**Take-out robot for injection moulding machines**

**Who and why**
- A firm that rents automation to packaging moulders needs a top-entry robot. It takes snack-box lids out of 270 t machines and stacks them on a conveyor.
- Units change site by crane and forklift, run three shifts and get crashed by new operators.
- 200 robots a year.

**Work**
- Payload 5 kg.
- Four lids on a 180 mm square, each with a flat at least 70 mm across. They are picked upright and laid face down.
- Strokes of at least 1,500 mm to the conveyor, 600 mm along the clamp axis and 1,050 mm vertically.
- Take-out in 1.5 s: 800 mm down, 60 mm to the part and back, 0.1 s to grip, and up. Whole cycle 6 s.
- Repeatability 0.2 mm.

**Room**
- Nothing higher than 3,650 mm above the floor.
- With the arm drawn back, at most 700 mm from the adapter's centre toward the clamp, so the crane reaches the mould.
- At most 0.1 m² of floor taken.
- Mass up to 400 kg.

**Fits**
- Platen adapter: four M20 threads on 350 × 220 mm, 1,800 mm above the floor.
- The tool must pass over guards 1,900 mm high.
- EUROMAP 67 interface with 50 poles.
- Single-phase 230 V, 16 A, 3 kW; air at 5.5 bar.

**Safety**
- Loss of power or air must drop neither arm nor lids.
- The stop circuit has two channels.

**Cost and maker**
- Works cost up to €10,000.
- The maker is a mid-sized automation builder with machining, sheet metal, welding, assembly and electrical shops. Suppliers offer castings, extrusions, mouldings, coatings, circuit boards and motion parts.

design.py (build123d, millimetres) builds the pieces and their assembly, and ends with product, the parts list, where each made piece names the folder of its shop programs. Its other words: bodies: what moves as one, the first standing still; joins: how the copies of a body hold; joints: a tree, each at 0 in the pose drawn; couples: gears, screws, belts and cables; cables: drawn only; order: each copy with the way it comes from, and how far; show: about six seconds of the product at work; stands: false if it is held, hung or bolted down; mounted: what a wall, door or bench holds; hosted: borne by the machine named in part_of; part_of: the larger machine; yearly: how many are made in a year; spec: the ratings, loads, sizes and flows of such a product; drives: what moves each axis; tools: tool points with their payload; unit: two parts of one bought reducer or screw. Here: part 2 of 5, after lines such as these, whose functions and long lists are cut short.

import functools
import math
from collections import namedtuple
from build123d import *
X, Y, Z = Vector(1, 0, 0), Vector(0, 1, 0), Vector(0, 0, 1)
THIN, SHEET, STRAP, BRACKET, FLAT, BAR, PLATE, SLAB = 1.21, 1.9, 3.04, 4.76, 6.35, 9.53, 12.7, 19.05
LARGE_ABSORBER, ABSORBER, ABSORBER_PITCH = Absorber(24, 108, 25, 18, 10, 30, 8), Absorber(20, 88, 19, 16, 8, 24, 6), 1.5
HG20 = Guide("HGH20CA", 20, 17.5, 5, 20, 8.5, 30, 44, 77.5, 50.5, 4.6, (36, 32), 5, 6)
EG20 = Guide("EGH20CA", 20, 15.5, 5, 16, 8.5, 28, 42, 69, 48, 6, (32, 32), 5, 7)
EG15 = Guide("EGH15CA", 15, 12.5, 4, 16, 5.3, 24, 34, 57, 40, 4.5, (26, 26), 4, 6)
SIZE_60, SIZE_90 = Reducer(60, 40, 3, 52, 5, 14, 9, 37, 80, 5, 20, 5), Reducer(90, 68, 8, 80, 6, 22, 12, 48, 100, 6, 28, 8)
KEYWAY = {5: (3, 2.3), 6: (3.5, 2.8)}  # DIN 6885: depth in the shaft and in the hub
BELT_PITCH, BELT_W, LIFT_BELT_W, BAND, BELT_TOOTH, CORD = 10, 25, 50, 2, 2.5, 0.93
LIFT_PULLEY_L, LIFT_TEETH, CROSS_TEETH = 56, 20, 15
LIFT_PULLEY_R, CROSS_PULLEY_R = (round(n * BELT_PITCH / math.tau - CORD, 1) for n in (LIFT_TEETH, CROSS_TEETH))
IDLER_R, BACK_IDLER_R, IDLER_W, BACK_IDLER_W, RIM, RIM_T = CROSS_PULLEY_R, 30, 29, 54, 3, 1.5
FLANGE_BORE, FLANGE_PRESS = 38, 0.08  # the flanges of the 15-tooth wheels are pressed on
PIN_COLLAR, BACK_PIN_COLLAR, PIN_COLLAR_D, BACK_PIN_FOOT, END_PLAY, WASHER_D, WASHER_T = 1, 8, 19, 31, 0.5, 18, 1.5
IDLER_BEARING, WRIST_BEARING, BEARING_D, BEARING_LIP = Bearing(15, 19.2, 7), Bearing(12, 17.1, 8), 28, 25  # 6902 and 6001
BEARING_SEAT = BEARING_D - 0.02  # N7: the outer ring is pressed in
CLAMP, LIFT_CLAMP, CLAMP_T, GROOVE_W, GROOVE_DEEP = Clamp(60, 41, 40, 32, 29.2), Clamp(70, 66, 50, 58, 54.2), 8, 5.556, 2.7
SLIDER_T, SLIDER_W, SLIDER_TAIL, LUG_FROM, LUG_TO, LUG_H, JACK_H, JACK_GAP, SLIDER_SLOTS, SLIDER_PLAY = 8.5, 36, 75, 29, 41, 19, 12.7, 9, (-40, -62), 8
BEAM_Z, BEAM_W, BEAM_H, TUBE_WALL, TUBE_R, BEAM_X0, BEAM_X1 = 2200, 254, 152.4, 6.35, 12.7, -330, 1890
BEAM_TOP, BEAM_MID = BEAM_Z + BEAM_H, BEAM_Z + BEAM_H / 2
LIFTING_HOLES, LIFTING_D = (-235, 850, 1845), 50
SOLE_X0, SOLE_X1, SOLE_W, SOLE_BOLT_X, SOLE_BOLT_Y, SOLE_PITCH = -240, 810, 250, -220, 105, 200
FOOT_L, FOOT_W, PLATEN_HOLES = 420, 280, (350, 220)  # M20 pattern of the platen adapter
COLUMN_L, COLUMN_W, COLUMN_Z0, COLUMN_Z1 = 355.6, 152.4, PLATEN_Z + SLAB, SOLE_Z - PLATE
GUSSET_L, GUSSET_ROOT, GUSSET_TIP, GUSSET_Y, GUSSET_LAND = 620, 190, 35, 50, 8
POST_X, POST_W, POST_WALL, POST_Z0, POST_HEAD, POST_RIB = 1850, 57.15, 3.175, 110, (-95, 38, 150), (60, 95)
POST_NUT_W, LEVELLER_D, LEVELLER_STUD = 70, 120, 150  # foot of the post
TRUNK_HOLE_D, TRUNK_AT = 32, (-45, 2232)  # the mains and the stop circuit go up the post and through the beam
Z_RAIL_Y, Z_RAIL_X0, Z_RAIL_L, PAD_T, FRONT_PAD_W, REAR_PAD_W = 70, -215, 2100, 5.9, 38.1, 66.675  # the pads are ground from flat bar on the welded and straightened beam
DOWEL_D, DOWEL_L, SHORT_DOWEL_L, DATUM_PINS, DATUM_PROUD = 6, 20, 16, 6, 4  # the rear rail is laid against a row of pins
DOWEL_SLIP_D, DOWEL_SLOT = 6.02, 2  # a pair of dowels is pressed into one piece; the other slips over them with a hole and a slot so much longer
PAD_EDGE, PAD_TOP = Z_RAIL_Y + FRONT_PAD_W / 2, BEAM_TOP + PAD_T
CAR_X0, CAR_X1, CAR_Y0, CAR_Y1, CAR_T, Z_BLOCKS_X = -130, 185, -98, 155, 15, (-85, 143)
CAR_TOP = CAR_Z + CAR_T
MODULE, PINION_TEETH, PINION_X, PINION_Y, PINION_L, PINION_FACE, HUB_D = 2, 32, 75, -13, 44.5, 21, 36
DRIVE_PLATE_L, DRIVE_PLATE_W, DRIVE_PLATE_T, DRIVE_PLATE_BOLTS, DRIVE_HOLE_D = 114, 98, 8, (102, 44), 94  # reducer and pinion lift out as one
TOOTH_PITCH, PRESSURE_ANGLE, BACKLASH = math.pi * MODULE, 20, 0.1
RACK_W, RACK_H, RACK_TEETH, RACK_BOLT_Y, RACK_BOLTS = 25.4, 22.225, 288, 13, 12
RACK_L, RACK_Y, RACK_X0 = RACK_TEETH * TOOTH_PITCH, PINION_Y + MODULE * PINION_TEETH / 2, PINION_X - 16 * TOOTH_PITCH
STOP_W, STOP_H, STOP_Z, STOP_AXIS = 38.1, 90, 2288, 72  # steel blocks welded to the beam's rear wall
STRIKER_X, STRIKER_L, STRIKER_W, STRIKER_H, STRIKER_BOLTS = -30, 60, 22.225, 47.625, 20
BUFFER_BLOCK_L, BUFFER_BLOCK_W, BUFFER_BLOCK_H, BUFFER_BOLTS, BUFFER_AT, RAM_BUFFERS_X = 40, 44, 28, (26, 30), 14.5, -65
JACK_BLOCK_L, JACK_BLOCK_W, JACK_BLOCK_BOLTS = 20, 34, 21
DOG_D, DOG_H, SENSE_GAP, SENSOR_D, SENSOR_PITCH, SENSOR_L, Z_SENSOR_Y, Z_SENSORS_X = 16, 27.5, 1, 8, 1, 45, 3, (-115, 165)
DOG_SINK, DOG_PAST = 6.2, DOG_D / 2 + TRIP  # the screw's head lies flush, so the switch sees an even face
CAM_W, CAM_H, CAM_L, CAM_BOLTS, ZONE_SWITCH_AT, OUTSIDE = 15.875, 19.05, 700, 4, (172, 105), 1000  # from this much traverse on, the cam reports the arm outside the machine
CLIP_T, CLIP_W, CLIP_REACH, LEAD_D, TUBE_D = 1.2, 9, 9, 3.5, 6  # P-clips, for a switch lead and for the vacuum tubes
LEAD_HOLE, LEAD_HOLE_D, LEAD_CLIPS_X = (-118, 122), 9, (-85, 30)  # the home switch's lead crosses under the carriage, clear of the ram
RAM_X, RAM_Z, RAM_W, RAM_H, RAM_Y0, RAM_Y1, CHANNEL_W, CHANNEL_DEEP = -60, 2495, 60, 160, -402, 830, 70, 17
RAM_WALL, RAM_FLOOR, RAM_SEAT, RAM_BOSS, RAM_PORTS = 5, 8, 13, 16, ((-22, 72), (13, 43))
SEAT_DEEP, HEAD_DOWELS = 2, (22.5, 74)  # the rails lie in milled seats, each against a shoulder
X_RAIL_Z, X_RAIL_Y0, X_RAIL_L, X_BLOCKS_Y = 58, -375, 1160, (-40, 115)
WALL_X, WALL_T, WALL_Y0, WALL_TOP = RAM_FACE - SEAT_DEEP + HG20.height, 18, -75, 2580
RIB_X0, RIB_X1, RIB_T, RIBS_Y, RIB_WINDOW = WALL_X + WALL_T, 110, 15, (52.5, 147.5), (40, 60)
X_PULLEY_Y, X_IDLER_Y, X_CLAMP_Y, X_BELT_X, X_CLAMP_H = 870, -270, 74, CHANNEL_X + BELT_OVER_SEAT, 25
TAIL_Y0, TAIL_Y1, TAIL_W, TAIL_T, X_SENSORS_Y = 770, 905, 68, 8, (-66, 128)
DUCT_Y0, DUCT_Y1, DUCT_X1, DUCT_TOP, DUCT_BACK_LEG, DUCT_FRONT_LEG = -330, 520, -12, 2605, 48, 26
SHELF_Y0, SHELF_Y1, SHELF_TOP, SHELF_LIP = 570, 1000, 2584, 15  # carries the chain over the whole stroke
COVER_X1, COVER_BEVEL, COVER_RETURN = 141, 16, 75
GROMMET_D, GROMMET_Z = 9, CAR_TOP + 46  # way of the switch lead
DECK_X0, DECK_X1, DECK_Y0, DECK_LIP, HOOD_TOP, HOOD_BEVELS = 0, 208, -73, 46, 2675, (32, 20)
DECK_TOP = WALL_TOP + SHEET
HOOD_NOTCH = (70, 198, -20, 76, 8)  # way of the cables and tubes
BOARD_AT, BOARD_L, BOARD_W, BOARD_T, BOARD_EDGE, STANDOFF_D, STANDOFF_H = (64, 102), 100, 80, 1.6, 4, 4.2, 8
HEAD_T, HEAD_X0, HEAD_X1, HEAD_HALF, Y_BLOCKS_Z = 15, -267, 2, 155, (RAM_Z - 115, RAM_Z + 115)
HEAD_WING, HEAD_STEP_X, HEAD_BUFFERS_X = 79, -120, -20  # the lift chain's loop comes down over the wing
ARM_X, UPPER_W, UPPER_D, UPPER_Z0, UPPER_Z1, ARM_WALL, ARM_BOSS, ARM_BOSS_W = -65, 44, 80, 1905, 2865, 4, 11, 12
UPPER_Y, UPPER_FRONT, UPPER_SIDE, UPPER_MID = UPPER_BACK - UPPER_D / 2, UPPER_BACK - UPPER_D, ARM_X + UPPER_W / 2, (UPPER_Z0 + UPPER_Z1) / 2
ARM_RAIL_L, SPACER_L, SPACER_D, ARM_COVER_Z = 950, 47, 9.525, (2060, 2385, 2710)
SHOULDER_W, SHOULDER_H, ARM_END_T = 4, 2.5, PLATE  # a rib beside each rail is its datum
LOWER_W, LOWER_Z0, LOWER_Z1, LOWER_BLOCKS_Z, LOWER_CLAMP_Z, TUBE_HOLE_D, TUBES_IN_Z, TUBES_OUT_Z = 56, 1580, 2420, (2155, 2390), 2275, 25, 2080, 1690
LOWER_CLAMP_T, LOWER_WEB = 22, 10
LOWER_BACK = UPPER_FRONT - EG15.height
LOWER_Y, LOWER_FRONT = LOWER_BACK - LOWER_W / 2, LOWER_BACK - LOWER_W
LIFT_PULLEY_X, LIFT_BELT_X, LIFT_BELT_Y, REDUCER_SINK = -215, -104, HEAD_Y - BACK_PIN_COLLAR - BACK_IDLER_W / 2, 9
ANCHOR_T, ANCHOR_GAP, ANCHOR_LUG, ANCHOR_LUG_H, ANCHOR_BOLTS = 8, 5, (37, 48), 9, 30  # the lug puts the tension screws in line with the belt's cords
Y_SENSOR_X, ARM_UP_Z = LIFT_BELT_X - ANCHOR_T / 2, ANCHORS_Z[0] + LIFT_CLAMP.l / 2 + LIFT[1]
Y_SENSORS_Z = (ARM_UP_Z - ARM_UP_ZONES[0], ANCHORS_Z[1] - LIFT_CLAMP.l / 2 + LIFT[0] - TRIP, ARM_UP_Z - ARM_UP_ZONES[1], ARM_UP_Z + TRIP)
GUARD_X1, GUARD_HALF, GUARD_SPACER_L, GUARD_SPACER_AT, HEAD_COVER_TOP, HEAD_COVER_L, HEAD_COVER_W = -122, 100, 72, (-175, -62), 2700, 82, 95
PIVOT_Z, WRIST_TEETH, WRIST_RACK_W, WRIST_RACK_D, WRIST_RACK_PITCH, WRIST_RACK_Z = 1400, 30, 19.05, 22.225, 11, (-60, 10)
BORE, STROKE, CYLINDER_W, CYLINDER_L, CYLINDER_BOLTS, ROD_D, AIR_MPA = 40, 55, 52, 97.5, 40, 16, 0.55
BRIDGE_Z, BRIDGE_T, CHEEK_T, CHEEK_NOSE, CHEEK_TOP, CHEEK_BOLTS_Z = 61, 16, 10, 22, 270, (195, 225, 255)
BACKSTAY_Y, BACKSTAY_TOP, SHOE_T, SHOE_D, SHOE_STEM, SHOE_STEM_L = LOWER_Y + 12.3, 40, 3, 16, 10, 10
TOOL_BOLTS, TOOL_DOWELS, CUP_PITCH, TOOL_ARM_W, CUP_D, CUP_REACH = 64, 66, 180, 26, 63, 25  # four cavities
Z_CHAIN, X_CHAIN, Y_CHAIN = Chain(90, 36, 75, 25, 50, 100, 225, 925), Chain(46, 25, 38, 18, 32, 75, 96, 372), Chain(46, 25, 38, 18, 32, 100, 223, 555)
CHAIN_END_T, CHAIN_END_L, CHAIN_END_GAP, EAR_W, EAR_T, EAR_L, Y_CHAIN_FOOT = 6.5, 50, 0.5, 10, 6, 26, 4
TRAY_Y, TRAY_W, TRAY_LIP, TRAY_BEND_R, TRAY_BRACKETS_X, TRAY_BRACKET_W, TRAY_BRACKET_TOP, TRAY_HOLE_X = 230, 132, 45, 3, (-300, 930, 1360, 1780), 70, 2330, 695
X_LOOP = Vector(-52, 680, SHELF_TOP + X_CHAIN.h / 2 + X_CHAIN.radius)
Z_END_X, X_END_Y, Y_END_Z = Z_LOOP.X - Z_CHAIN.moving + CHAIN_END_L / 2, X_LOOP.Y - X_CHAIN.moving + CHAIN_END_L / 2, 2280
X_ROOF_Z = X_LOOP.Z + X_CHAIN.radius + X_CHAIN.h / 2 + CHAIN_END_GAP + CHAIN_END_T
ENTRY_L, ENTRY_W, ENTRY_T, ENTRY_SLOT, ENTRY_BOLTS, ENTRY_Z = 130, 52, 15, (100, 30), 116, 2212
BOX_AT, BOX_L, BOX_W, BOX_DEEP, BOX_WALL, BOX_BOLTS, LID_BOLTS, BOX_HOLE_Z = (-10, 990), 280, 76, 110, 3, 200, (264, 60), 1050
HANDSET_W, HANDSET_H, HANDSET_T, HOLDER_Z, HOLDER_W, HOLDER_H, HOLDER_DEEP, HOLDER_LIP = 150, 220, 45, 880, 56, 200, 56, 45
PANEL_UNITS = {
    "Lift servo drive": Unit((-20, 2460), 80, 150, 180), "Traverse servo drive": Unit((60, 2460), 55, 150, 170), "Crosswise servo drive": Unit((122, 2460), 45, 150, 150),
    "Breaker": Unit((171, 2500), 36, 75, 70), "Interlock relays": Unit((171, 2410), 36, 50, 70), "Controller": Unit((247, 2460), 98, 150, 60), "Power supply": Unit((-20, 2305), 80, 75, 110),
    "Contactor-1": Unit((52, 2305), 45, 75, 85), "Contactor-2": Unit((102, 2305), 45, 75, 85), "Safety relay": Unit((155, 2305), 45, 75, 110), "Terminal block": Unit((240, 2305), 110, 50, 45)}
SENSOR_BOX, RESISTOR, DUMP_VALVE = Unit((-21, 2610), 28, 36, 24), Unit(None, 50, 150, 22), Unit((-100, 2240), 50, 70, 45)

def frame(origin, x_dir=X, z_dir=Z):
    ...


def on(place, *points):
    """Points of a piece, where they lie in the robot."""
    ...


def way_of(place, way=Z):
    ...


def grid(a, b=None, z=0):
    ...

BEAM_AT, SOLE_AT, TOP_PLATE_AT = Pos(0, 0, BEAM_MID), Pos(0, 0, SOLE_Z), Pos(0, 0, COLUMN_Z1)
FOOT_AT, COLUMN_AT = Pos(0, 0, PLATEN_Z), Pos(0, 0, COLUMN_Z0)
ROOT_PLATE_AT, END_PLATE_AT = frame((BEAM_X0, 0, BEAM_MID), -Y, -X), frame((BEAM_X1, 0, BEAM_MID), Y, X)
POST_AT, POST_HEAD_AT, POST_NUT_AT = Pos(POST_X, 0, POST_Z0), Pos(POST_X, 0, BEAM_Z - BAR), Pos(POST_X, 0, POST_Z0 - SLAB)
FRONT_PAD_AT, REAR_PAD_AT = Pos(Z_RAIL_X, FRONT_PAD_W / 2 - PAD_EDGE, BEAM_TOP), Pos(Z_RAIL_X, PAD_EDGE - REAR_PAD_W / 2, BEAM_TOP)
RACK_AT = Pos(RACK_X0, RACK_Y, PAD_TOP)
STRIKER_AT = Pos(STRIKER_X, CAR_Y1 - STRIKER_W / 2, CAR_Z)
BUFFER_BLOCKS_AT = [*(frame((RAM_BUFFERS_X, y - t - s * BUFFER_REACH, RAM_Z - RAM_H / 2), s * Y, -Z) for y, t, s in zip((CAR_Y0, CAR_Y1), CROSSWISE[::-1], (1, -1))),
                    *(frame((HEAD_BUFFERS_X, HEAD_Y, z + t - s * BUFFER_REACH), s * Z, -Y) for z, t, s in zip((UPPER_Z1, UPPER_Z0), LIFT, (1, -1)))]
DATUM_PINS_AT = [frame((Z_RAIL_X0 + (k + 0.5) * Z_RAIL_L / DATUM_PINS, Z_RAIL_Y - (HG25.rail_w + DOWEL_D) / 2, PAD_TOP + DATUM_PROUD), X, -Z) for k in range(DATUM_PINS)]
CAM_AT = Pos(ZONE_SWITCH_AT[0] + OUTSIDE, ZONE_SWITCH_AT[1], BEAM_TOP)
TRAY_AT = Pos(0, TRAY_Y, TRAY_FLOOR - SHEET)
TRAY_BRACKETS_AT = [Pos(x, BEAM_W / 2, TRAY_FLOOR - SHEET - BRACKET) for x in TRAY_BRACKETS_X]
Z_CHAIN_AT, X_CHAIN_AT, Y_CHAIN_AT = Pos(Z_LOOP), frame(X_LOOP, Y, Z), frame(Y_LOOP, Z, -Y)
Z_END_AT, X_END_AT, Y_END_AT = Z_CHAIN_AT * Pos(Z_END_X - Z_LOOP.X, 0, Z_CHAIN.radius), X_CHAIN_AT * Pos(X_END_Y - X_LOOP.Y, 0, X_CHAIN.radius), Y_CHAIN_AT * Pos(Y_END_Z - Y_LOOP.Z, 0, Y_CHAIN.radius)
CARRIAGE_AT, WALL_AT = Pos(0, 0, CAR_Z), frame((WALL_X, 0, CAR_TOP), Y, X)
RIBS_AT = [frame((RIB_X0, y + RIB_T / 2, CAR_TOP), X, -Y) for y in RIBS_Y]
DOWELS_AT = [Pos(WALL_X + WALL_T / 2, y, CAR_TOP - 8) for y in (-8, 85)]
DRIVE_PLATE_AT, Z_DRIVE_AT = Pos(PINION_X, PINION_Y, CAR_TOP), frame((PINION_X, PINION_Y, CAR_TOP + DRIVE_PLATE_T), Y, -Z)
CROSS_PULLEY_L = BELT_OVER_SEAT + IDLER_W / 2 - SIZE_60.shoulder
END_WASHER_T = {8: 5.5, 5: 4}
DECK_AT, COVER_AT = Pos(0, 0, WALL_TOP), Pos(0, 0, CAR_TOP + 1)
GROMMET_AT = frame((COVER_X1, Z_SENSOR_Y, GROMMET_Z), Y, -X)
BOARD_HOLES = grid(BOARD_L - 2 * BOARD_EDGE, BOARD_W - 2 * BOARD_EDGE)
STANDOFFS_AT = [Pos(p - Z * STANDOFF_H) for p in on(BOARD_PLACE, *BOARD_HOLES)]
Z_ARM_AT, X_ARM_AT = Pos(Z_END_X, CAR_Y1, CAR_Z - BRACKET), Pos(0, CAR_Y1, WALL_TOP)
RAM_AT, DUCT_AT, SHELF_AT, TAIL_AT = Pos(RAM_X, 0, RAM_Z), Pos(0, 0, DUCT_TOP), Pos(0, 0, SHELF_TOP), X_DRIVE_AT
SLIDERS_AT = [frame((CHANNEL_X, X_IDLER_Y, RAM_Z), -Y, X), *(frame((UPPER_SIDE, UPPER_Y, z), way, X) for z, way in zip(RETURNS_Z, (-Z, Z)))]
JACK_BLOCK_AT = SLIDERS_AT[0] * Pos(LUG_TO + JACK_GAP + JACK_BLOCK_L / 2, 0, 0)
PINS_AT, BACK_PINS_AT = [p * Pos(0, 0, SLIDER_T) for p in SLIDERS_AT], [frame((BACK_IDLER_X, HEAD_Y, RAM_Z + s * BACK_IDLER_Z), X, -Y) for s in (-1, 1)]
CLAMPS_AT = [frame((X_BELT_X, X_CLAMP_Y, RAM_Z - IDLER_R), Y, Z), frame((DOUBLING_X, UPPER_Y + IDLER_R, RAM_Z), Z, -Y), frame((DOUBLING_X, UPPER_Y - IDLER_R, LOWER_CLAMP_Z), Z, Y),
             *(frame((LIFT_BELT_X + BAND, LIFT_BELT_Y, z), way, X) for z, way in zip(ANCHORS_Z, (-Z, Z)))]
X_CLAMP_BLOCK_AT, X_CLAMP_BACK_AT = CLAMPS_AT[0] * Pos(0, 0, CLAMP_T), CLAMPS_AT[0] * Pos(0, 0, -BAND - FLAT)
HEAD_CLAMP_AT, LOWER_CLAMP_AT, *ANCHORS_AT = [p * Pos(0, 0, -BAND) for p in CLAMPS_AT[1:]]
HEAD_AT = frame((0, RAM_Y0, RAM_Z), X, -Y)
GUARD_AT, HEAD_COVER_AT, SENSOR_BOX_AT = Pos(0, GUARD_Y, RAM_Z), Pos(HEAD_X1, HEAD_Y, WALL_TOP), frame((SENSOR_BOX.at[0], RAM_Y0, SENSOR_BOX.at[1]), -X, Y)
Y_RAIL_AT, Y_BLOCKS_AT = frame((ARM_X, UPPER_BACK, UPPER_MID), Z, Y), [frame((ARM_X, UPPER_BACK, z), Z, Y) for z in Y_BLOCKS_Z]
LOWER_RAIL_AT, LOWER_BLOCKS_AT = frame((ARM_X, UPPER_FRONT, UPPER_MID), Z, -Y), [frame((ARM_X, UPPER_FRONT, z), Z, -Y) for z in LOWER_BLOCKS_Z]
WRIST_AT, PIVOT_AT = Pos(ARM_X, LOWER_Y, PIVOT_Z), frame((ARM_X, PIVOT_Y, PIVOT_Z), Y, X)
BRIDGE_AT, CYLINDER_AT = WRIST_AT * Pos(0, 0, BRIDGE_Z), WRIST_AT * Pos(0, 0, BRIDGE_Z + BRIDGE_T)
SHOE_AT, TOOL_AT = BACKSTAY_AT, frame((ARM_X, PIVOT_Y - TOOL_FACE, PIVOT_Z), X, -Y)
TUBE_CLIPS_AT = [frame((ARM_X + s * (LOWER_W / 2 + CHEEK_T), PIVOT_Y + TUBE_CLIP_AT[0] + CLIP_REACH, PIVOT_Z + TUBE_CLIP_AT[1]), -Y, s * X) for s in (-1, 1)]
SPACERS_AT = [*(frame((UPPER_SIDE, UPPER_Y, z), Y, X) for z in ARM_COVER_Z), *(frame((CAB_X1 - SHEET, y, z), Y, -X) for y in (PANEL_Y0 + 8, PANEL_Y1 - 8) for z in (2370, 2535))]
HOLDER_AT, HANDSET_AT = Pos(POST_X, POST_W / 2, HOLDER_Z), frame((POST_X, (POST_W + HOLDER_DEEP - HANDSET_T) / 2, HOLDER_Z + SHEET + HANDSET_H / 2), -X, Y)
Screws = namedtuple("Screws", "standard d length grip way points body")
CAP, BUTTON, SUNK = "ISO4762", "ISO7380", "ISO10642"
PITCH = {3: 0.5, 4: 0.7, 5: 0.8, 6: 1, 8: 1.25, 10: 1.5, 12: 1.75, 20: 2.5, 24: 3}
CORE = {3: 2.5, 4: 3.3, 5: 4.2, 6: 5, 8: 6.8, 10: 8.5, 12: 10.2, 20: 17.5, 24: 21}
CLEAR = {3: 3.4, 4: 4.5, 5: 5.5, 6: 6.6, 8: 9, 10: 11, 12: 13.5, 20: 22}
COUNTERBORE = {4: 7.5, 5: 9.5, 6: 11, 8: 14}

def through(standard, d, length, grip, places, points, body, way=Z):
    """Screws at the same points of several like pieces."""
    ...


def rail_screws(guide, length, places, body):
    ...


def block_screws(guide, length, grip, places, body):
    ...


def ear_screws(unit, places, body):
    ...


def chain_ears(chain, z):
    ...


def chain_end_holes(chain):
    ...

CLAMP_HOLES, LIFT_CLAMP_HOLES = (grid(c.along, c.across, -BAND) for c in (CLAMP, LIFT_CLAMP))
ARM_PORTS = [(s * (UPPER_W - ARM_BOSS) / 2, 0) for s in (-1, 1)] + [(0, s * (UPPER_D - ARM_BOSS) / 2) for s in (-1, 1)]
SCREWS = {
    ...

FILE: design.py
    "sensor box": ear_screws(SENSOR_BOX, [SENSOR_BOX_AT], "ram"),
    "lift chain": through(BUTTON, 4, 20, EAR_T, [Y_CHAIN_AT], chain_ears(Y_CHAIN, Y_CHAIN_FOOT + Y_CHAIN.h / 2 - Y_CHAIN.radius), "ram", -Z),
    "lift rail": rail_screws(EG20, ARM_RAIL_L, [Y_RAIL_AT], "upper stage"),
    "lower rail": rail_screws(EG15, ARM_RAIL_L, [LOWER_RAIL_AT], "upper stage"),
    **{f"{end} {what}": screws for end, k, z, way in (("bottom", 0, UPPER_Z0, -Z), ("top", 1, UPPER_Z1, Z)) for what, screws in {
        "end": Screws(CAP, 6, 25, ARM_END_T, way, [Vector(ARM_X + x, UPPER_Y + y, z) for x, y in ARM_PORTS], "upper stage"),
        "slider": through(BUTTON, 6, 16, SLIDER_T, [SLIDERS_AT[1 + k]], [(x, 0, 0) for x in SLIDER_SLOTS], "upper stage"),
        "idler": through(BUTTON, 8, 40, PIN_COLLAR + IDLER_W + END_PLAY + WASHER_T, [PINS_AT[1 + k]], [(0, 0, 0)], "upper stage"),
        "jack": through(CAP, 6, 30, JACK_GAP + ARM_END_T, [SLIDERS_AT[1 + k]], [(LUG_TO, 0, JACK_H)], "upper stage", X),
        "belt clamp": through(CAP, 4, 16, BAND + CLAMP_T, [CLAMPS_AT[3 + k]], LIFT_CLAMP_HOLES, "upper stage"),
        "anchor": through(CAP, 6, 25, ANCHOR_GAP + ARM_END_T, [ANCHORS_AT[k]], [(ANCHOR_LUG[1], s * ANCHOR_BOLTS / 2, BAND / 2) for s in (-1, 1)], "upper stage", X)}.items()},
    "arm cover": through(CAP, 4, 55, SPACER_L + THIN, SPACERS_AT[:3], [(0, 0, 0)], "upper stage"),
    "arm cover ends": Screws(BUTTON, 4, 8, THIN, X, [Vector(UPPER_SIDE + SPACER_L, UPPER_Y + y, UPPER_MID + z) for y, z, _ in grid(50, UPPER_Z1 - UPPER_Z0 + ARM_END_T)], "upper stage"),
    "lower blocks": block_screws(EG15, 8, ARM_WALL, LOWER_BLOCKS_AT, "lower stage"),
    "lower clamp block": Screws(CAP, 6, 20, LOWER_WEB, X, [Vector(ARM_X + LOWER_W / 2, LOWER_Y, LOWER_CLAMP_Z + s * 18) for s in (-1, 1)], "lower stage"),
    "lower clamp": through(CAP, 4, 20, BAND + CLAMP_T, CLAMPS_AT[2:3], CLAMP_HOLES, "lower stage"),
    "lift chain arm": Screws(BUTTON, 5, 12, STRAP, -Y, [Vector(ARM_X, LOWER_FRONT, Y_END_Z + z) for z in (-15, 45)], "lower stage"),
    "lift chain end": through(BUTTON, 4, 8, STRAP, [Y_END_AT], chain_end_holes(Y_CHAIN), "lower stage"),
    **{f"{side} {what}": screws for side, s in (("left", -1), ("right", 1)) for what, screws in {
        "cheek": Screws(CAP, 6, 20, CHEEK_T, s * X, on(WRIST_AT, *[(s * LOWER_W / 2, 0, z) for z in CHEEK_BOLTS_Z]), "lower stage"),
        "bridge": Screws(CAP, 5, 20, CHEEK_T, s * X, on(BRIDGE_AT, *[(s * LOWER_W / 2, y, BRIDGE_T / 2) for y in (-42, 0)]), "lower stage"),
        "backstay": Screws(CAP, 5, 20, CHEEK_T, s * X, [Vector(ARM_X + s * LOWER_W / 2, (BACKSTAY_Y + LOWER_BACK) / 2, PIVOT_Z + z) for z in (-10, 28)], "lower stage"),
        "tube clip": through(BUTTON, 4, 8, CLIP_T, [TUBE_CLIPS_AT[s > 0]], [(0, 0, 0)], "lower stage")}.items()},
    "cylinder": through(CAP, 5, 100, CYLINDER_L - 7, [CYLINDER_AT], grid(CYLINDER_BOLTS), "lower stage"),
    "wrist rack": through(CAP, 8, 80, WRIST_RACK_Z[1] - WRIST_RACK_Z[0], [WRIST_AT], [(0, 0, WRIST_RACK_Z[1])], "piston", -Z),
    "tool": through(BUTTON, 6, 16, BRACKET, [TOOL_AT], grid(TOOL_BOLTS), "flip"),
}

# Joints whose thread is a self-clinching nut M4 behind thin sheet: the piece that holds the nuts, and its thickness
CLINCH_D, CLINCH_SHANK, CLINCH_BODY, CLINCH_H = 5.4, 0.9, 7.9, 2
CLINCHED = {joint: (host, t) for host, t, joints in (
    ("Tray", SHEET, ("traverse chain", "tray entry")), ("Cabinet", SHEET, ("cabinet entry", "panel", "door", "resistors")), ("Panel", STRAP, PANEL_UNITS),
    ("Deck", SHEET, ("valve block", "ejectors", "hood left", "hood right")), ("Chain shelf", SHEET, ("crosswise chain",))) for joint in joints}

BEND_R = {THIN: 1.5, SHEET: 2, STRAP: 4, BRACKET: 6}
LEAD_IN = 0.5
BRUSHED = 0.3  # what is too large or too limp for the tumbler is brushed at the bench: so much comes off its cut edges
CUT = Mode.SUBTRACT


# Features that many pieces share

def block(x0, x1, y0, y1, z0, z1, mode=Mode.ADD):
    with Locations((min(x0, x1), min(y0, y1), min(z0, z1))):
        Box(abs(x1 - x0), abs(y1 - y0), abs(z1 - z0), align=Align.MIN, mode=mode)


def rods(d, length, points=((0, 0, 0),), way=Z, mode=Mode.ADD):
    with Locations(*[Plane(Vector(p), z_dir=way).location for p in points]):
        Cylinder(d / 2, length, align=(Align.CENTER, Align.CENTER, Align.MIN), mode=mode)


def holes(d, length, points=((0, 0, 0),), way=Z):
    rods(d, length, points, way, CUT)


def seats(d, depth, points=((0, 0, 0),), way=Z):
    """Bores with a lead-in."""
    holes(d, depth, points, way)
    with Locations(*[Plane(Vector(p), z_dir=way).location for p in points]):
        Cone(d / 2 + LEAD_IN, d / 2, LEAD_IN, align=(Align.CENTER, Align.CENTER, Align.MIN), mode=CUT)


def dowel_seats(depth, hole, slot, way=Z):
    """The reamed hole places the piece and the slot, which points at it, squares it: the dowels' distance may scatter."""
    seats(DOWEL_SLIP_D, depth, [hole], way)
    mouth = frame(slot, Vector(slot) - Vector(hole), way)
    with BuildSketch() as opening:
        SlotCenterToCenter(DOWEL_SLOT, DOWEL_SLIP_D)
    with BuildSketch() as lead_in:
        SlotCenterToCenter(DOWEL_SLOT, DOWEL_SLIP_D + 2 * LEAD_IN)
    extrude(mouth * opening.sketch, depth, mode=CUT)
    extrude(mouth * lead_in.sketch, LEAD_IN, taper=45, mode=CUT)


def seen_from(place, joint):
    """The points and the way of a screwed joint in a piece's own coordinates."""
    back = place.inverse()
    return on(back, *SCREWS[joint].points), way_of(back, SCREWS[joint].way)


def clearance_holes(place, *joints, sink=0):
    """Holes for the shanks, and counterbores that run sink deep above the heads' seats."""
    for joint in joints:
        s, (points, way) = SCREWS[joint], seen_from(place, joint)
        holes(CLEAR[s.d], s.grip, points, way)
        if sink:
            holes(11 if s.standard == BUTTON else COUNTERBORE[s.d], sink, [p + way * s.grip for p in points], way)


def thread_depth(s):
    return math.ceil(s.length - s.grip + 2 * PITCH[s.d])


def tap(d, depth, points, way):
    """Blind threads, drilled three pitches deeper."""
    holes(d, depth, points, way)
    holes(CORE[d], depth + math.ceil(3 * PITCH[d]), points, way)


def tapped_holes(place, *joints, wall=0):
    """Threads for the screws: blind, or right through a wall; in thin sheet, the holes for their clinch nuts."""
    for joint in joints:
        s, (points, way) = SCREWS[joint], seen_from(place, joint)
        if wall:
            holes(CLINCH_D if joint in CLINCHED else s.d, wall, points, -way)
        else:
            tap(s.d, thread_depth(s), points, -way)


def bent(t, *points, r=None):
    """The section of bent sheet: one face runs through the points, and the metal lies to their left."""
    points, r = [Vector(p) for p in points], r or BEND_R[t]
    runs = [(b - a).normalized() for a, b in zip(points, points[1:])]
    sides = [Z.cross(run) for run in runs]
    inner = [points[0] + sides[0] * t, *(p + (a + b) * t / (1 + a.dot(b)) for p, a, b in zip(points[1:], sides, sides[1:])), points[-1] + sides[-1] * t]
    with BuildSketch() as section:
        Polygon(*points, *inner[::-1], align=None)
        for p, q, a, b in zip(points[1:], inner[1:], runs, runs[1:]):
            outside, inside = (p, q) if a.cross(b).Z > 0 else (q, p)
            fillet(section.vertices().sort_by_distance(outside)[0], r + t)
            fillet(section.vertices().sort_by_distance(inside)[0], r)
    return section.sketch


def break_edges(piece, t, size):
    """Chamfers the cut edges on both faces of a sheet; small round holes stay square for screws and clinch nuts. Size 0 is the piece as cut."""
    across = lambda edge: abs(edge.length - t) < 1e-3
    cut_faces = piece.faces().filter_by(lambda face: any(map(across, face.edges())))
    if size:
        chamfer([edge for edge in cut_faces.edges() if not across(edge) and not (edge.is_closed and edge.radius < 10)], size)


def outline(*points, r=0):
    """A flat outline through the points, with rounded corners."""
    with BuildSketch() as sketch:
        Polygon(*points, align=None)
        if r:
            fillet(sketch.vertices(), r)
    return sketch.sketch


def oblong(x0, x1, y0, y1, r=0):
    return outline((x0, y0), (x1, y0), (x1, y1), (x0, y1), r=r)


def centred(length, width, r=0):
    return oblong(-length / 2, length / 2, -width / 2, width / 2, r)


def along(axis, sketch, start, end, mode=Mode.ADD):
    """Extrudes a sketch that is drawn in (y, z) along X, in (x, z) along Y, or in (x, y) along Z."""
    plane = Plane.YZ if axis is X else Plane.XZ if axis is Y else Plane.XY
    extrude(Pos(axis * start) * plane.location * sketch, end - start, dir=axis, mode=mode)


def turned(*profile, mode=Mode.ADD):
    """Revolves a profile of (radius, z) about Z."""
    revolve(Plane.XZ.location * outline(*profile), Axis.Z, mode=mode)


def box_section(w, h, wall, r):
    with BuildSketch() as section:
        RectangleRounded(w, h, r)
        RectangleRounded(w - 2 * wall, h - 2 * wall, r - wall, mode=CUT)
    return section.sketch


def toothed(module, teeth):
    """The outline of hobbed teeth; a tooth stands on +X."""
    pitch_r, alpha = module * teeth / 2, math.radians(PRESSURE_ANGLE)
    base, root, tip = pitch_r * math.cos(alpha), pitch_r - 1.25 * module, pitch_r + module
    inv = lambda a: math.tan(a) - a
    half = lambda r: (module * math.pi / 2 - BACKLASH) / (2 * pitch_r) + inv(alpha) - inv(math.acos(min(base / r, 1)))
    polar = lambda r, a: (r * math.cos(a), r * math.sin(a))
    start, step = max(base, root), math.tau / teeth
    radii = (start, start + 0.4 * (tip - start), tip)
    with BuildSketch() as wheel:
        with BuildLine():
            for a in (k * step for k in range(teeth)):
                for s in (-1, 1):
                    ThreePointArc(*[polar(r, a + s * half(r)) for r in radii])
                    if root < base:
                        Line(polar(root, a + s * half(root)), polar(base, a + s * half(base)))
                ThreePointArc(polar(tip, a - half(tip)), polar(tip, a), polar(tip, a + half(tip)))
                ThreePointArc(polar(root, a + half(root)), polar(root, a + step / 2), polar(root, a + step - half(root)))
        make_face()
    return wheel.sketch


def rack_gap():
    """The gap between two rack teeth that point to -y, with the pitch line on y = 0."""
    half, lean = (TOOTH_PITCH / 2 + BACKLASH) / 2, math.tan(math.radians(PRESSURE_ANGLE))
    return outline(*[(s * (half - lean * y), y) for s, y in ((-1, -MODULE), (1, -MODULE), (1, 1.25 * MODULE), (-1, 1.25 * MODULE))])


def keyway(bore, key, z0, z1):
    """DIN 6885 keyway in a hub."""
    block(0, bore / 2 + KEYWAY[key][1], -key / 2, key / 2, z0, z1, CUT)


def key_seat(shaft, key, length, z):
    with BuildSketch() as seat:
        with Locations((0, z)):
            SlotOverall(length, key, rotation=90)
    along(X, seat.sketch, shaft / 2 - KEYWAY[key][0], shaft, CUT)


def hub_profile(bore, r, length, hub=0):
    """Blank of a toothed wheel, with lead-ins to its bore."""
    b, c = bore / 2, LEAD_IN
    back = [(HUB_D / 2 - c, 0), (HUB_D / 2, c), (HUB_D / 2, hub), (r, hub)] if hub else [(r, 0)]
    return [(b + c, 0), *back, (r, length), (b + c, length), (b, length - c), (b, c)]


# Pedestal, beam and post: welded steel

def make_foot_plate(edge=BRUSHED):
    with BuildPart() as foot:
        along(Z, oblong(-FOOT_L / 2, FOOT_L / 2, -FOOT_W / 2, FOOT_W / 2, 20), 0, SLAB)
        clearance_holes(FOOT_AT, "platen")
        holes(60, SLAB)  # vent and drain
        break_edges(foot, SLAB, edge)
    return foot.part


def make_column():
    with BuildPart() as column:
        along(Z, box_section(COLUMN_L, COLUMN_W, TUBE_WALL, TUBE_R), 0, COLUMN_Z1 - COLUMN_Z0)
        tapped_holes(COLUMN_AT, "socket bracket", wall=TUBE_WALL)
    return column.part


def make_top_plate(edge=BRUSHED):
    with BuildPart() as plate:
        along(Z, oblong(SOLE_X0, SOLE_X1, -SOLE_W / 2, SOLE_W / 2, 10), 0, PLATE)
        clearance_holes(TOP_PLATE_AT, "beam")
        break_edges(plate, PLATE, edge)
    return plate.part


def make_gusset(edge=BRUSHED):
    with BuildPart() as gusset:
        along(Z, outline((0, 0), (0, -GUSSET_ROOT), (GUSSET_L, -GUSSET_TIP), (GUSSET_L, 0)), 0, BRACKET)
        break_edges(gusset, BRACKET, edge)
    return gusset.part


def make_gusset_floor():
    with BuildPart() as floor:
        along(Z, oblong(0, GUSSET_L, -GUSSET_Y, GUSSET_Y), 0, BRACKET)
    return floor.part


def datum_holes(place, z):
    return on(place.inverse(), *[(p.position.X, p.position.Y, z) for p in DATUM_PINS_AT])


def make_beam():
    with BuildPart() as beam:
        along(X, box_section(BEAM_W, BEAM_H, TUBE_WALL, TUBE_R), BEAM_X0, BEAM_X1)
        for s in (-1, 1):
            seats(LIFTING_D, TUBE_WALL, [(x, s * BEAM_W / 2, 0) for x in LIFTING_HOLES], -s * Y)
        tapped_holes(BEAM_AT, "post", "zone cam", "traverse dogs", "tray brackets", "regulator", "dump valve", wall=TUBE_WALL)
        holes(TUBE_HOLE_D, TUBE_WALL, [(POST_X, 0, -BEAM_H / 2)])
        holes(DOWEL_D, TUBE_WALL, datum_holes(BEAM_AT, BEAM_TOP), -Z)
        tapped_holes(BEAM_AT, "beam", wall=PLATE + TUBE_WALL)  # tapped in line through the sole plate and the pads
        tapped_holes(BEAM_AT, "traverse rails", "rack", wall=PAD_T + TUBE_WALL)
    return beam.part


def make_sole_plate():
    with BuildPart() as sole:
        along(Z, oblong(SOLE_X0, SOLE_X1, -SOLE_W / 2, SOLE_W / 2, 10), 0, PLATE)
        tapped_holes(SOLE_AT, "beam", wall=PLATE)
    return sole.part


def make_root_plate():
    with BuildPart() as plate:
        along(Z, oblong(-BEAM_W / 2, BEAM_W / 2, -BEAM_H / 2, BEAM_H / 2, TUBE_R), 0, PLATE)
        tapped_holes(ROOT_PLATE_AT, "cabinet", "earth", wall=PLATE)
        holes(TRUNK_HOLE_D, PLATE, on(ROOT_PLATE_AT.inverse(), (BEAM_X0, *TRUNK_AT)))
    return plate.part


def make_end_plate():
    with BuildPart() as plate:
        along(Z, oblong(-BEAM_W / 2, BEAM_W / 2, -BEAM_H / 2, BEAM_H / 2, TUBE_R), 0, BRACKET)
    return plate.part


def rail_pad(place, width, *joints):
    along(X, oblong(-width / 2, width / 2, 0, PAD_T), -Z_RAIL_L / 2, Z_RAIL_L / 2)
    tapped_holes(place, *joints, wall=PAD_T)


def make_front_pad():
    with BuildPart() as pad:
        rail_pad(FRONT_PAD_AT, FRONT_PAD_W, "traverse rails")
    return pad.part


def make_rear_pad():
    with BuildPart() as pad:
        rail_pad(REAR_PAD_AT, REAR_PAD_W, "traverse rails", "rack")
        seats(DOWEL_D, PAD_T, datum_holes(REAR_PAD_AT, PAD_TOP), -Z)
    return pad.part


def make_post():
    with BuildPart() as post:
        along(Z, box_section(POST_W, POST_W, POST_WALL, 2 * POST_WALL), 0, BEAM_Z - BAR - POST_Z0)
        holes(TUBE_HOLE_D, POST_WALL, [(POST_W / 2, 0, BOX_HOLE_Z - POST_Z0)], -X)
        tapped_holes(POST_AT, "button box", "pendant holder", wall=POST_WALL)
    return post.part


def make_post_head():
    x0, x1, w = POST_HEAD
    with BuildPart() as head:
        along(Z, oblong(x0, x1, -w / 2, w / 2, 8), 0, BAR)
        clearance_holes(POST_HEAD_AT, "post")
        holes(TRUNK_HOLE_D, BAR)
    return head.part


def make_post_rib():
    reach, drop = POST_RIB
    with BuildPart() as rib:
        along(Z, outline((0, 0), (-reach, 0), (-reach, -drop + 35), (-15, -drop), (0, -drop)), 0, BRACKET)
    return rib.part


def make_post_base():
    with BuildPart() as base:
        along(Z, oblong(-POST_NUT_W / 2, POST_NUT_W / 2, -POST_NUT_W / 2, POST_NUT_W / 2, 10), 0, SLAB)
        holes(20, SLAB)  # M20 for the levelling foot
    return base.part


def make_pendant_holder():
    with BuildPart() as holder:
        along(X, bent(SHEET, (0, HOLDER_H), (0, 0), (HOLDER_DEEP, 0), (HOLDER_DEEP, HOLDER_LIP)), -HOLDER_W / 2, HOLDER_W / 2)
        clearance_holes(HOLDER_AT, "pendant holder")
    return holder.part


# Traverse

def make_rack():
    with BuildPart() as rack:
        along(X, oblong(-MODULE, RACK_W - MODULE, 0, RACK_H), 0, RACK_L)
        extrude([Pos(k * TOOTH_PITCH, 0) * rack_gap().face() for k in range(RACK_TEETH + 1)], RACK_H, dir=Z, mode=CUT)
        clearance_holes(RACK_AT, "rack")
    return rack.part


PINION_PROFILE = hub_profile(SIZE_90.shaft, MODULE * (PINION_TEETH + 2) / 2, PINION_L, PINION_L - PINION_FACE)

def geared(profile, teeth, z0, key):
    """A turned blank with teeth from z0 to its far face, and a keyway."""
    bore, length = 2 * min(r for r, _ in profile), max(z for _, z in profile)
    with BuildPart() as wheel:
        along(Z, teeth, z0, length)
        if z0:
            turned((0, 0), *[p for p in profile[1:] if p[0] <= HUB_D / 2 and p[1] <= z0 and p[0] > bore / 2], (0, z0))
        turned((0, 0), profile[0], profile[-1], profile[-2], profile[-3], (0, length), mode=CUT)
        keyway(bore, key, 0, length)
    return wheel.part


def make_pinion():
    return geared(PINION_PROFILE, toothed(MODULE, PINION_TEETH), PINION_L - PINION_FACE, SIZE_90.key)


def end_washer_profile(reducer):
    r, t, hole, head = reducer.shaft / 2 + 4, END_WASHER_T[reducer.end], CLEAR[reducer.end] / 2, 1.12 * reducer.end
    return [(hole, 0), (r, 0), (r, t - LEAD_IN), (r - LEAD_IN, t), (head, t), (hole, t - head + hole)]


def revolved(profile):
    with BuildPart() as piece:
        turned(*profile)
    return piece.part


def make_end_washer():
    return revolved(end_washer_profile(SIZE_90))


def make_small_end_washer():
    return revolved(end_washer_profile(SIZE_60))


def make_traverse_stop():
    with BuildPart() as stop:
        along(Z, centred(STOP_W, STOP_W), 0, STOP_H)
        holes(LARGE_ABSORBER.d, STOP_W, [(-STOP_W / 2, 0, STOP_AXIS)], X)  # M24 x 1.5 for the shock absorber
    return stop.part


def make_striker():
    """Hangs under the carriage and meets the traverse's two shock absorbers."""
    with BuildPart() as striker:
        along(X, oblong(-STRIKER_W / 2, STRIKER_W / 2, -STRIKER_H, 0), -STRIKER_L / 2, STRIKER_L / 2)
        tapped_holes(STRIKER_AT, "striker")
    return striker.part


def make_zone_cam():
    with BuildPart() as cam:
        along(X, oblong(-CAM_W / 2, CAM_W / 2, 0, CAM_H), 0, CAM_L)
        clearance_holes(CAM_AT, "zone cam", sink=DOG_SINK)
    return cam.part


def make_buffer_block():
    with BuildPart() as holder:
        along(Z, centred(BUFFER_BLOCK_L, BUFFER_BLOCK_W, 2), 0, BUFFER_BLOCK_H)
        clearance_holes(BUFFER_BLOCKS_AT[0], "ram buffers", sink=6)
        holes(ABSORBER.d, BUFFER_BLOCK_L, [(-BUFFER_BLOCK_L / 2, 0, BUFFER_AT)], X)  # M20 x 1.5 for the shock absorber
    return holder.part


def make_jack_block():
    with BuildPart() as jack:
        along(Z, centred(JACK_BLOCK_L, JACK_BLOCK_W, 2), 0, LUG_H)
        clearance_holes(JACK_BLOCK_AT, "jack block", sink=6)
        clearance_holes(JACK_BLOCK_AT, "crosswise jack")
    return jack.part


DOG_PROFILE = [(CLEAR[6] / 2, 0), (DOG_D / 2, 0), (DOG_D / 2, DOG_H - LEAD_IN), (DOG_D / 2 - LEAD_IN, DOG_H), (COUNTERBORE[6] / 2, DOG_H), (COUNTERBORE[6] / 2, DOG_H - DOG_SINK), (CLEAR[6] / 2, DOG_H - DOG_SINK)]


def make_switch_dog():
    return revolved(DOG_PROFILE)


def spacer(length):
    return revolved([(CLEAR[4] / 2, 0), (SPACER_D / 2, 0), (SPACER_D / 2, length), (CLEAR[4] / 2, length)])


def make_spacer():
    return spacer(SPACER_L)


def make_guard_spacer():
    return spacer(GUARD_SPACER_L)


def make_tray(edge=BRUSHED):
    with BuildPart() as tray:
        along(X, bent(SHEET, (-TRAY_W / 2, TRAY_LIP), (-TRAY_W / 2, 0), (TRAY_W / 2, 0), (TRAY_W / 2, TRAY_LIP), r=TRAY_BEND_R), BEAM_X0 + ENTRY_T, BEAM_X1)
        along(Z, Pos(TRAY_HOLE_X, 0) * oblong(-ENTRY_SLOT[0] / 2, ENTRY_SLOT[0] / 2, -ENTRY_SLOT[1] / 2, ENTRY_SLOT[1] / 2, 5), 0, SHEET, CUT)
        clearance_holes(TRAY_AT, "tray")
        tapped_holes(TRAY_AT, "traverse chain", "tray entry", wall=SHEET)
        break_edges(tray, SHEET, edge)
    return tray.part


def make_tray_bracket():
    place = TRAY_BRACKETS_AT[0]
    with BuildPart() as bracket:
        along(X, bent(BRACKET, (0, TRAY_BRACKET_TOP - place.position.Z), (0, 0), (TRAY_Y + TRAY_W / 2 - BEAM_W / 2, 0)), -TRAY_BRACKET_W / 2, TRAY_BRACKET_W / 2)
        clearance_holes(place, "tray brackets")
        tapped_holes(place, "tray", wall=BRACKET)
    return bracket.part


# Carriage

CARRIAGE_SWITCHES, WALL_SWITCHES = [*((x, Z_SENSOR_Y, 0) for x in Z_SENSORS_X), (*ZONE_SWITCH_AT, 0)], [(y, RAM_Z - CAR_TOP, 0) for y in X_SENSORS_Y]
CARRIAGE_PINS = [(p.position.X, p.position.Y, CAR_T) for p in DOWELS_AT]


def make_carriage_plate():
    with BuildPart() as plate:
        along(Z, oblong(CAR_X0, CAR_X1, CAR_Y0, CAR_Y1, 8), 0, CAR_T)
        holes(DRIVE_HOLE_D, CAR_T, [(PINION_X, PINION_Y, 0)])
        clearance_holes(CARRIAGE_AT, "traverse blocks", "wall", "rib feet", "striker", sink=CAR_T)
        tapped_holes(CARRIAGE_AT, "drive plate", "lead clips", "traverse chain arm", wall=CAR_T)
        holes(LEAD_HOLE_D, CAR_T, [(*LEAD_HOLE, 0)])
        holes(SENSOR_D, CAR_T, CARRIAGE_SWITCHES)  # M8 x 1 for the switches
        dowel_seats(CAR_T, *CARRIAGE_PINS, -Z)
    return plate.part


def make_drive_plate():
    """The play in its screw holes sets the pinion's backlash."""
    with BuildPart() as plate:
        along(Z, centred(DRIVE_PLATE_L, DRIVE_PLATE_W, 12), 0, DRIVE_PLATE_T)
        seats(SIZE_90.pilot, DRIVE_PLATE_T, [(0, 0, DRIVE_PLATE_T)], -Z)
        clearance_holes(DRIVE_PLATE_AT, "drive plate", "traverse reducer")
    return plate.part


def make_wall():
    with BuildPart() as wall:
        along(Z, oblong(WALL_Y0, CAR_Y1, 0, WALL_TOP - CAR_TOP, 1), 0, WALL_T)
        clearance_holes(WALL_AT, "crosswise blocks", "rib backs", "crosswise clamp block", sink=WALL_T)
        tapped_holes(WALL_AT, "wall", "cover front")
        holes(SENSOR_D, WALL_T, WALL_SWITCHES)  # M8 x 1 for the switches
        seats(DOWEL_D, 14, [(p.position.Y, 0, WALL_T / 2) for p in DOWELS_AT], Y)
    return wall.part


def make_rib():
    length, (w, h) = RIB_X1 - RIB_X0, RIB_WINDOW
    with BuildPart() as rib:
        along(Z, oblong(0, length, 0, WALL_TOP - CAR_TOP, 1), 0, RIB_T)
        along(Z, Pos(length / 2, 62) * oblong(-w / 2, w / 2, -h / 2, h / 2, 12), 0, RIB_T, CUT)
        tapped_holes(RIBS_AT[1], "rib feet", "rib backs", "deck")
        tapped_holes(RIBS_AT[1], "cover rear", "crosswise chain arm", wall=RIB_T)
    return rib.part


def make_drive_cover(edge=BRUSHED):
    front, rear = WALL_Y0 - THIN, CAR_Y1 + THIN
    with BuildPart() as cover:
        along(Z, bent(THIN, (WALL_X, front), (COVER_X1 - COVER_BEVEL, front), (COVER_X1, front + COVER_BEVEL), (COVER_X1, rear), (COVER_X1 - COVER_RETURN, rear)), 0, WALL_TOP - CAR_TOP - 5)
        clearance_holes(COVER_AT, "cover front", "cover rear")
        holes(GROMMET_D, THIN, [GROMMET_AT.position - COVER_AT.position], -X)
        break_edges(cover, THIN, edge)
    return cover.part


def make_deck():
    with BuildPart() as deck:
        along(Y, bent(SHEET, (DECK_X0, DECK_LIP), (DECK_X0, 0), (DECK_X1, 0), (DECK_X1, DECK_LIP)), DECK_Y0, CAR_Y1)
        along(Z, Pos(PINION_X, PINION_Y) * oblong(-DRIVE_PLATE_L / 2 - 1, DRIVE_PLATE_L / 2 + 1, -DRIVE_PLATE_W / 2 - 1, 56, 5), 0, SHEET, CUT)  # the traverse drive lifts out through here
        clearance_holes(DECK_AT, "deck")
        tapped_holes(DECK_AT, "valve block", "ejectors", "hood left", "hood right", wall=SHEET)
        holes(STANDOFF_D, SHEET, [(p.position.X, p.position.Y, 0) for p in STANDOFFS_AT])
    return deck.part


def hood_section():
    left, right, top, (a, b) = DECK_X0 - THIN, DECK_X1 + THIN, HOOD_TOP - WALL_TOP, HOOD_BEVELS
    return [(right, 0), (right, top - b), (right - b, top), (left + a, top), (left, top - a), (left, 0)]


def make_hood(edge=BRUSHED):
    with BuildPart() as hood:
        along(Y, bent(THIN, *hood_section()), DECK_Y0, CAR_Y1)
        clearance_holes(DECK_AT, "hood left", "hood right")
        break_edges(hood, THIN, edge)
    return hood.part


def hood_end():
    """Fills the hood's end, and steps in round the deck's lips."""
    top, lip, inset = HOOD_TOP - THIN - DECK_TOP, DECK_LIP - SHEET + 1, SHEET + BEND_R[SHEET] + 0.5
    a, b = (bevel - THIN * (2 - math.sqrt(2)) for bevel in HOOD_BEVELS)
    with BuildSketch() as end:
        Polygon((DECK_X0 + inset, 0.3), (DECK_X1 - inset, 0.3), (DECK_X1 - inset, lip), (DECK_X1, lip), (DECK_X1, top - b), (DECK_X1 - b, top), (DECK_X0 + a, top), (DECK_X0, top - a), (DECK_X0, lip), (DECK_X0 + inset, lip), align=None)
        fillet(end.vertices().filter_by(lambda v: v.Y > lip + 1), BEND_R[THIN])
    along(Z, end.sketch, 0, THIN)


def make_hood_front():
    with BuildPart() as front:
        hood_end()
    return front.part


def make_hood_rear():
    with BuildPart() as rear:
        hood_end()
        along(Z, oblong(*HOOD_NOTCH), 0, THIN, CUT)
    return rear.part


def make_io_board():
    with BuildPart() as board:
        along(Z, oblong(-BOARD_L / 2, BOARD_L / 2, -BOARD_W / 2, BOARD_W / 2), 0, BOARD_T)
        holes(3.2, BOARD_T, BOARD_HOLES)
    return board.part


def make_traverse_chain_arm():
    with BuildPart() as arm:
        along(Z, oblong(-32, 32, -45, TRAY_Y + Z_CHAIN.w / 2 - CAR_Y1, 6), 0, BRACKET)
        clearance_holes(Z_ARM_AT, "traverse chain arm", "traverse chain end")
    return arm.part


def make_crosswise_chain_arm():
    roof, end, x0, x1 = X_ROOF_Z - WALL_TOP + BRACKET, X_END_Y - CAR_Y1, RIB_X0 + 4, COVER_X1 - COVER_RETURN - 2
    with BuildPart() as arm:
        along(X, bent(BRACKET, (end + 30, roof), (0, roof), (0, RAM_Z + 5 - WALL_TOP)), x0, x1)
        along(Z, outline((x0, end - 70), (x0, end + 30), (X_LOOP.X - 25, end + 30), (X_LOOP.X - 25, end - 30), (x0 - 40, end - 30)), roof - BRACKET, roof)
        clearance_holes(X_ARM_AT, "crosswise chain arm", "crosswise chain end")
    return arm.part


# Ram

def ram_section():
    w, h, c = RAM_W / 2, RAM_H / 2, CHANNEL_W / 2
    floor, back, top, boss = w - CHANNEL_DEEP, RAM_WALL - w, h - RAM_FLOOR, RAM_BOSS
    void = [(floor - RAM_FLOOR, c + boss), (w - RAM_SEAT, c + boss), (w - RAM_SEAT, top), (boss - w, top), (boss - w, h - boss), (back, h - boss)]
    with BuildSketch() as section:
        add(outline((-w, -h), (w, -h), (w, -c), (floor, -c), (floor, c), (w, c), (w, h), (-w, h), r=0.8))
        add(outline(*void, *[(u, -v) for u, v in void[::-1]], r=2), mode=CUT)
    return section.sketch


def make_ram():
    with BuildPart() as ram:
        along(Y, ram_section(), RAM_Y0, RAM_Y1)
        for s in (-1, 1):
            block(RAM_W / 2 - SEAT_DEEP, RAM_W / 2, RAM_Y0, RAM_Y1, s * (X_RAIL_Z - HG20.rail_w / 2), s * RAM_H / 2, CUT)
        chamfer(ram.faces().sort_by(Axis.Y)[-1].outer_wire().edges(), BRUSHED)
        tapped_holes(RAM_AT, "crosswise rails", wall=RAM_SEAT - SEAT_DEEP)
        tapped_holes(RAM_AT, "tail", "crosswise slider", "jack block", "crosswise dogs", wall=RAM_FLOOR)
        tapped_holes(RAM_AT, "ram buffers", wall=RAM_BOSS)
        tapped_holes(RAM_AT, "head", "duct", "chain shelf")
        seats(DOWEL_D, DOWEL_L / 2 + 2, [(HEAD_DOWELS[0], RAM_Y0, s * HEAD_DOWELS[1]) for s in (-1, 1)], Y)
    return ram.part


def make_duct(edge=BRUSHED):
    back = RAM_X - RAM_W / 2 - SHEET
    with BuildPart() as duct:
        along(Y, bent(SHEET, (DUCT_X1, -DUCT_FRONT_LEG), (DUCT_X1, 0), (back, 0), (back, -DUCT_BACK_LEG)), DUCT_Y0, DUCT_Y1)
        clearance_holes(DUCT_AT, "duct")
        break_edges(duct, SHEET, edge)
    return duct.part


def make_chain_shelf(edge=BRUSHED):
    back, front = RAM_X - RAM_W / 2 - SHEET, DUCT_X1 - SHEET
    with BuildPart() as shelf:
        along(Y, bent(SHEET, (front, SHELF_LIP), (front, 0), (back, 0), (back, DUCT_TOP - DUCT_BACK_LEG - SHELF_TOP)), SHELF_Y0, SHELF_Y1)
        clearance_holes(SHELF_AT, "chain shelf")
        tapped_holes(SHELF_AT, "crosswise chain", wall=SHEET)
        break_edges(shelf, SHEET, edge)
    return shelf.part


def make_tail_plate():
    with BuildPart() as tail:
        along(Z, oblong(TAIL_Y0 - X_PULLEY_Y, TAIL_Y1 - X_PULLEY_Y, -TAIL_W / 2, TAIL_W / 2, 6), 0, TAIL_T)
        seats(SIZE_60.pilot, TAIL_T)
        clearance_holes(TAIL_AT, "crosswise reducer", sink=TAIL_T)
        clearance_holes(TAIL_AT, "tail")
    return tail.part


GAP_DEEP, GAP_R, GAP_FLANK = 3.4, 2.5, 25  # T10 gaps, with a round root for the end mill
LIFT_PULLEY_PROFILE = hub_profile(SIZE_90.shaft, LIFT_PULLEY_R, LIFT_PULLEY_L)


def spigots(length):
    """The outside of a 15-tooth wheel, with a spigot for a flange at each end."""
    s, c, near, far = (FLANGE_BORE + FLANGE_PRESS) / 2, 0.3, length - IDLER_W + RIM_T, length - RIM_T
    return [(s - c, 0), (s, c), (s, near), (CROSS_PULLEY_R, near), (CROSS_PULLEY_R, far), (s, far), (s, length - c), (s - c, length)]


def bearing_seat():
    """Lip, seat and lead-in at an idler's near end."""
    seat = BEARING_SEAT / 2
    return [(BEARING_LIP / 2, IDLER_BEARING.w), (seat, IDLER_BEARING.w), (seat, LEAD_IN), (seat + LEAD_IN, 0)]


def far_end(points, width=IDLER_W):
    return [(r, width - z) for r, z in points[::-1]]


CROSS_PULLEY_BORE = hub_profile(SIZE_60.shaft, CROSS_PULLEY_R, CROSS_PULLEY_L)
CROSS_PULLEY_PROFILE = [CROSS_PULLEY_BORE[0], *spigots(CROSS_PULLEY_L), *CROSS_PULLEY_BORE[-3:]]
IDLER_PROFILE = bearing_seat() + spigots(IDLER_W) + far_end(bearing_seat())
BACK_IDLER_HALF = bearing_seat() + [(BACK_IDLER_R + RIM, 0), (BACK_IDLER_R + RIM, RIM_T), (BACK_IDLER_R, RIM_T)]
BACK_IDLER_PROFILE = BACK_IDLER_HALF + far_end(BACK_IDLER_HALF, BACK_IDLER_W)
FLANGE_PROFILE = [(FLANGE_BORE / 2, 0), (IDLER_R + 1, 0), (IDLER_R + RIM, 0.5), (IDLER_R + RIM, RIM_T), (FLANGE_BORE / 2, RIM_T)]


def pulley_gap(r, less=0, flank=5):
    """Flank, root and flank of the gap on +X, as five points; less: so far inside it."""
    centre, out = Vector(r - GAP_DEEP + GAP_R, 0), Vector(flank, 0).rotate(Axis.Z, GAP_FLANK)
    foot = centre + Vector(0, GAP_R - less).rotate(Axis.Z, GAP_FLANK)
    return [foot + out, foot, centre - X * (GAP_R - less), *(Vector(p.X, -p.Y) for p in (foot, foot + out))]


def pulley(profile, teeth, key=None):
    r, length = map(max, zip(*profile))
    points = pulley_gap(r)
    with BuildSketch() as gap:
        with BuildLine():
            Polyline(points[1], points[0], points[4], points[3])
            ThreePointArc(*points[1:4])
        make_face()
    with BuildPart() as wheel:
        turned(*profile)
        extrude([Rot(0, 0, 360 * k / teeth) * gap.face() for k in range(teeth)], length, dir=Z, mode=CUT)
        if key:
            keyway(2 * profile[-1][0], key, 0, length)
    return wheel.part


def make_crosswise_pulley():
    return pulley(CROSS_PULLEY_PROFILE, CROSS_TEETH, SIZE_60.key)


def make_lift_pulley():
    return pulley(LIFT_PULLEY_PROFILE, LIFT_TEETH, SIZE_90.key)


def make_idler():
    return pulley(IDLER_PROFILE, CROSS_TEETH)


def make_flange():
    return revolved(FLANGE_PROFILE)


def make_back_idler():
    return revolved(BACK_IDLER_PROFILE)


def pin_profile(collar, width, foot=0):
    r, top = IDLER_BEARING.bore / 2, collar + width + END_PLAY
    base = [(foot / 2, 0), (foot / 2, collar - RIM_T), (PIN_COLLAR_D / 2, collar - RIM_T)] if foot else [(PIN_COLLAR_D / 2, 0)]
    return [(4.2, 0), *base, (PIN_COLLAR_D / 2, collar), (r, collar), (r, top - LEAD_IN), (r - LEAD_IN, top), (4.2, top)]


def make_idler_pin():
    return revolved(pin_profile(PIN_COLLAR, IDLER_W))


def make_back_idler_pin():
    return revolved(pin_profile(BACK_PIN_COLLAR, BACK_IDLER_W, BACK_PIN_FOOT))


def make_slider():
    with BuildPart() as slider:
        along(Z, oblong(-SLIDER_TAIL, LUG_TO, -SLIDER_W / 2, SLIDER_W / 2, 3), 0, LUG_H)
        block(-SLIDER_TAIL, LUG_FROM, -SLIDER_W / 2, SLIDER_W / 2, SLIDER_T, LUG_H, CUT)
        with BuildSketch():
            with Locations(*[(x, 0) for x in SLIDER_SLOTS]):
                SlotCenterToCenter(SLIDER_PLAY, CLEAR[6])
        extrude(amount=SLIDER_T, mode=CUT)
        holes(8, SLIDER_T)  # M8 for the idler
        holes(6, LUG_TO - LUG_FROM, [(LUG_TO, 0, JACK_H)], -X)  # M6 for the jack screw
    return slider.part


def grooves_x(clamp):
    return [(k + 0.5) * BELT_PITCH - clamp.l / 2 for k in range(clamp.l // BELT_PITCH)]


def clamp_plate(clamp):
    with BuildPart() as plate:
        along(Z, centred(clamp.l, clamp.w, 2), 0, CLAMP_T)
        with BuildSketch():
            with Locations(*[(x, 0) for x in grooves_x(clamp)]):
                SlotOverall(clamp.groove, GROOVE_W, rotation=90)  # square grooves for the belt's teeth
        extrude(amount=GROOVE_DEEP, mode=CUT)
        holes(CLEAR[4], CLAMP_T, grid(clamp.along, clamp.across))
    return plate.part


def make_clamp_plate():
    return clamp_plate(CLAMP)


def make_lift_clamp_plate():
    return clamp_plate(LIFT_CLAMP)


def make_clamp_back():
    with BuildPart() as back:
        along(Z, centred(CLAMP.l, CLAMP.w, 2), 0, FLAT)
        tapped_holes(X_CLAMP_BACK_AT, "crosswise clamp", wall=FLAT)
    return back.part


def make_crosswise_clamp_block():
    with BuildPart() as holder:
        along(Z, oblong(-CLAMP.l / 2, CLAMP.l / 2, X_BELT_X - WALL_X, CLAMP.w / 2, 2), 0, X_CLAMP_H)
        clearance_holes(X_CLAMP_BLOCK_AT, "crosswise clamp")
        tapped_holes(X_CLAMP_BLOCK_AT, "crosswise clamp block")
    return holder.part


HEAD_SWITCHES = [(Y_SENSOR_X, z - RAM_Z, 0) for z in Y_SENSORS_Z]
HEAD_PINS = [(RAM_X + HEAD_DOWELS[0], s * HEAD_DOWELS[1], 0) for s in (-1, 1)]


def make_head_plate():
    with BuildPart() as head:
        along(Z, outline((HEAD_X1, -HEAD_HALF), (HEAD_X1, HEAD_HALF), (HEAD_STEP_X, HEAD_HALF), (HEAD_STEP_X, HEAD_WING), (HEAD_X0, HEAD_WING), (HEAD_X0, -HEAD_WING), (HEAD_STEP_X, -HEAD_HALF), r=10), 0, HEAD_T)
        holes(SIZE_90.body + 1, REDUCER_SINK, [(LIFT_PULLEY_X, 0, 0)])  # the reducer is let in, so that its shaft reaches well into the pulley
        seats(SIZE_90.pilot, HEAD_T - REDUCER_SINK, [(LIFT_PULLEY_X, 0, REDUCER_SINK)])
        dowel_seats(HEAD_T, *HEAD_PINS)
        clearance_holes(HEAD_AT, "head", "lift blocks", sink=HEAD_T)
        clearance_holes(HEAD_AT, "lift reducer")
        tapped_holes(HEAD_AT, "back idlers", "head buffers", "head clamp block", "sensor box", "lift chain", "guard spacer", wall=HEAD_T)
        tapped_holes(HEAD_AT, "guard", "head cover")
        holes(SENSOR_D, HEAD_T, HEAD_SWITCHES)  # M8 x 1 for the switches
    return head.part
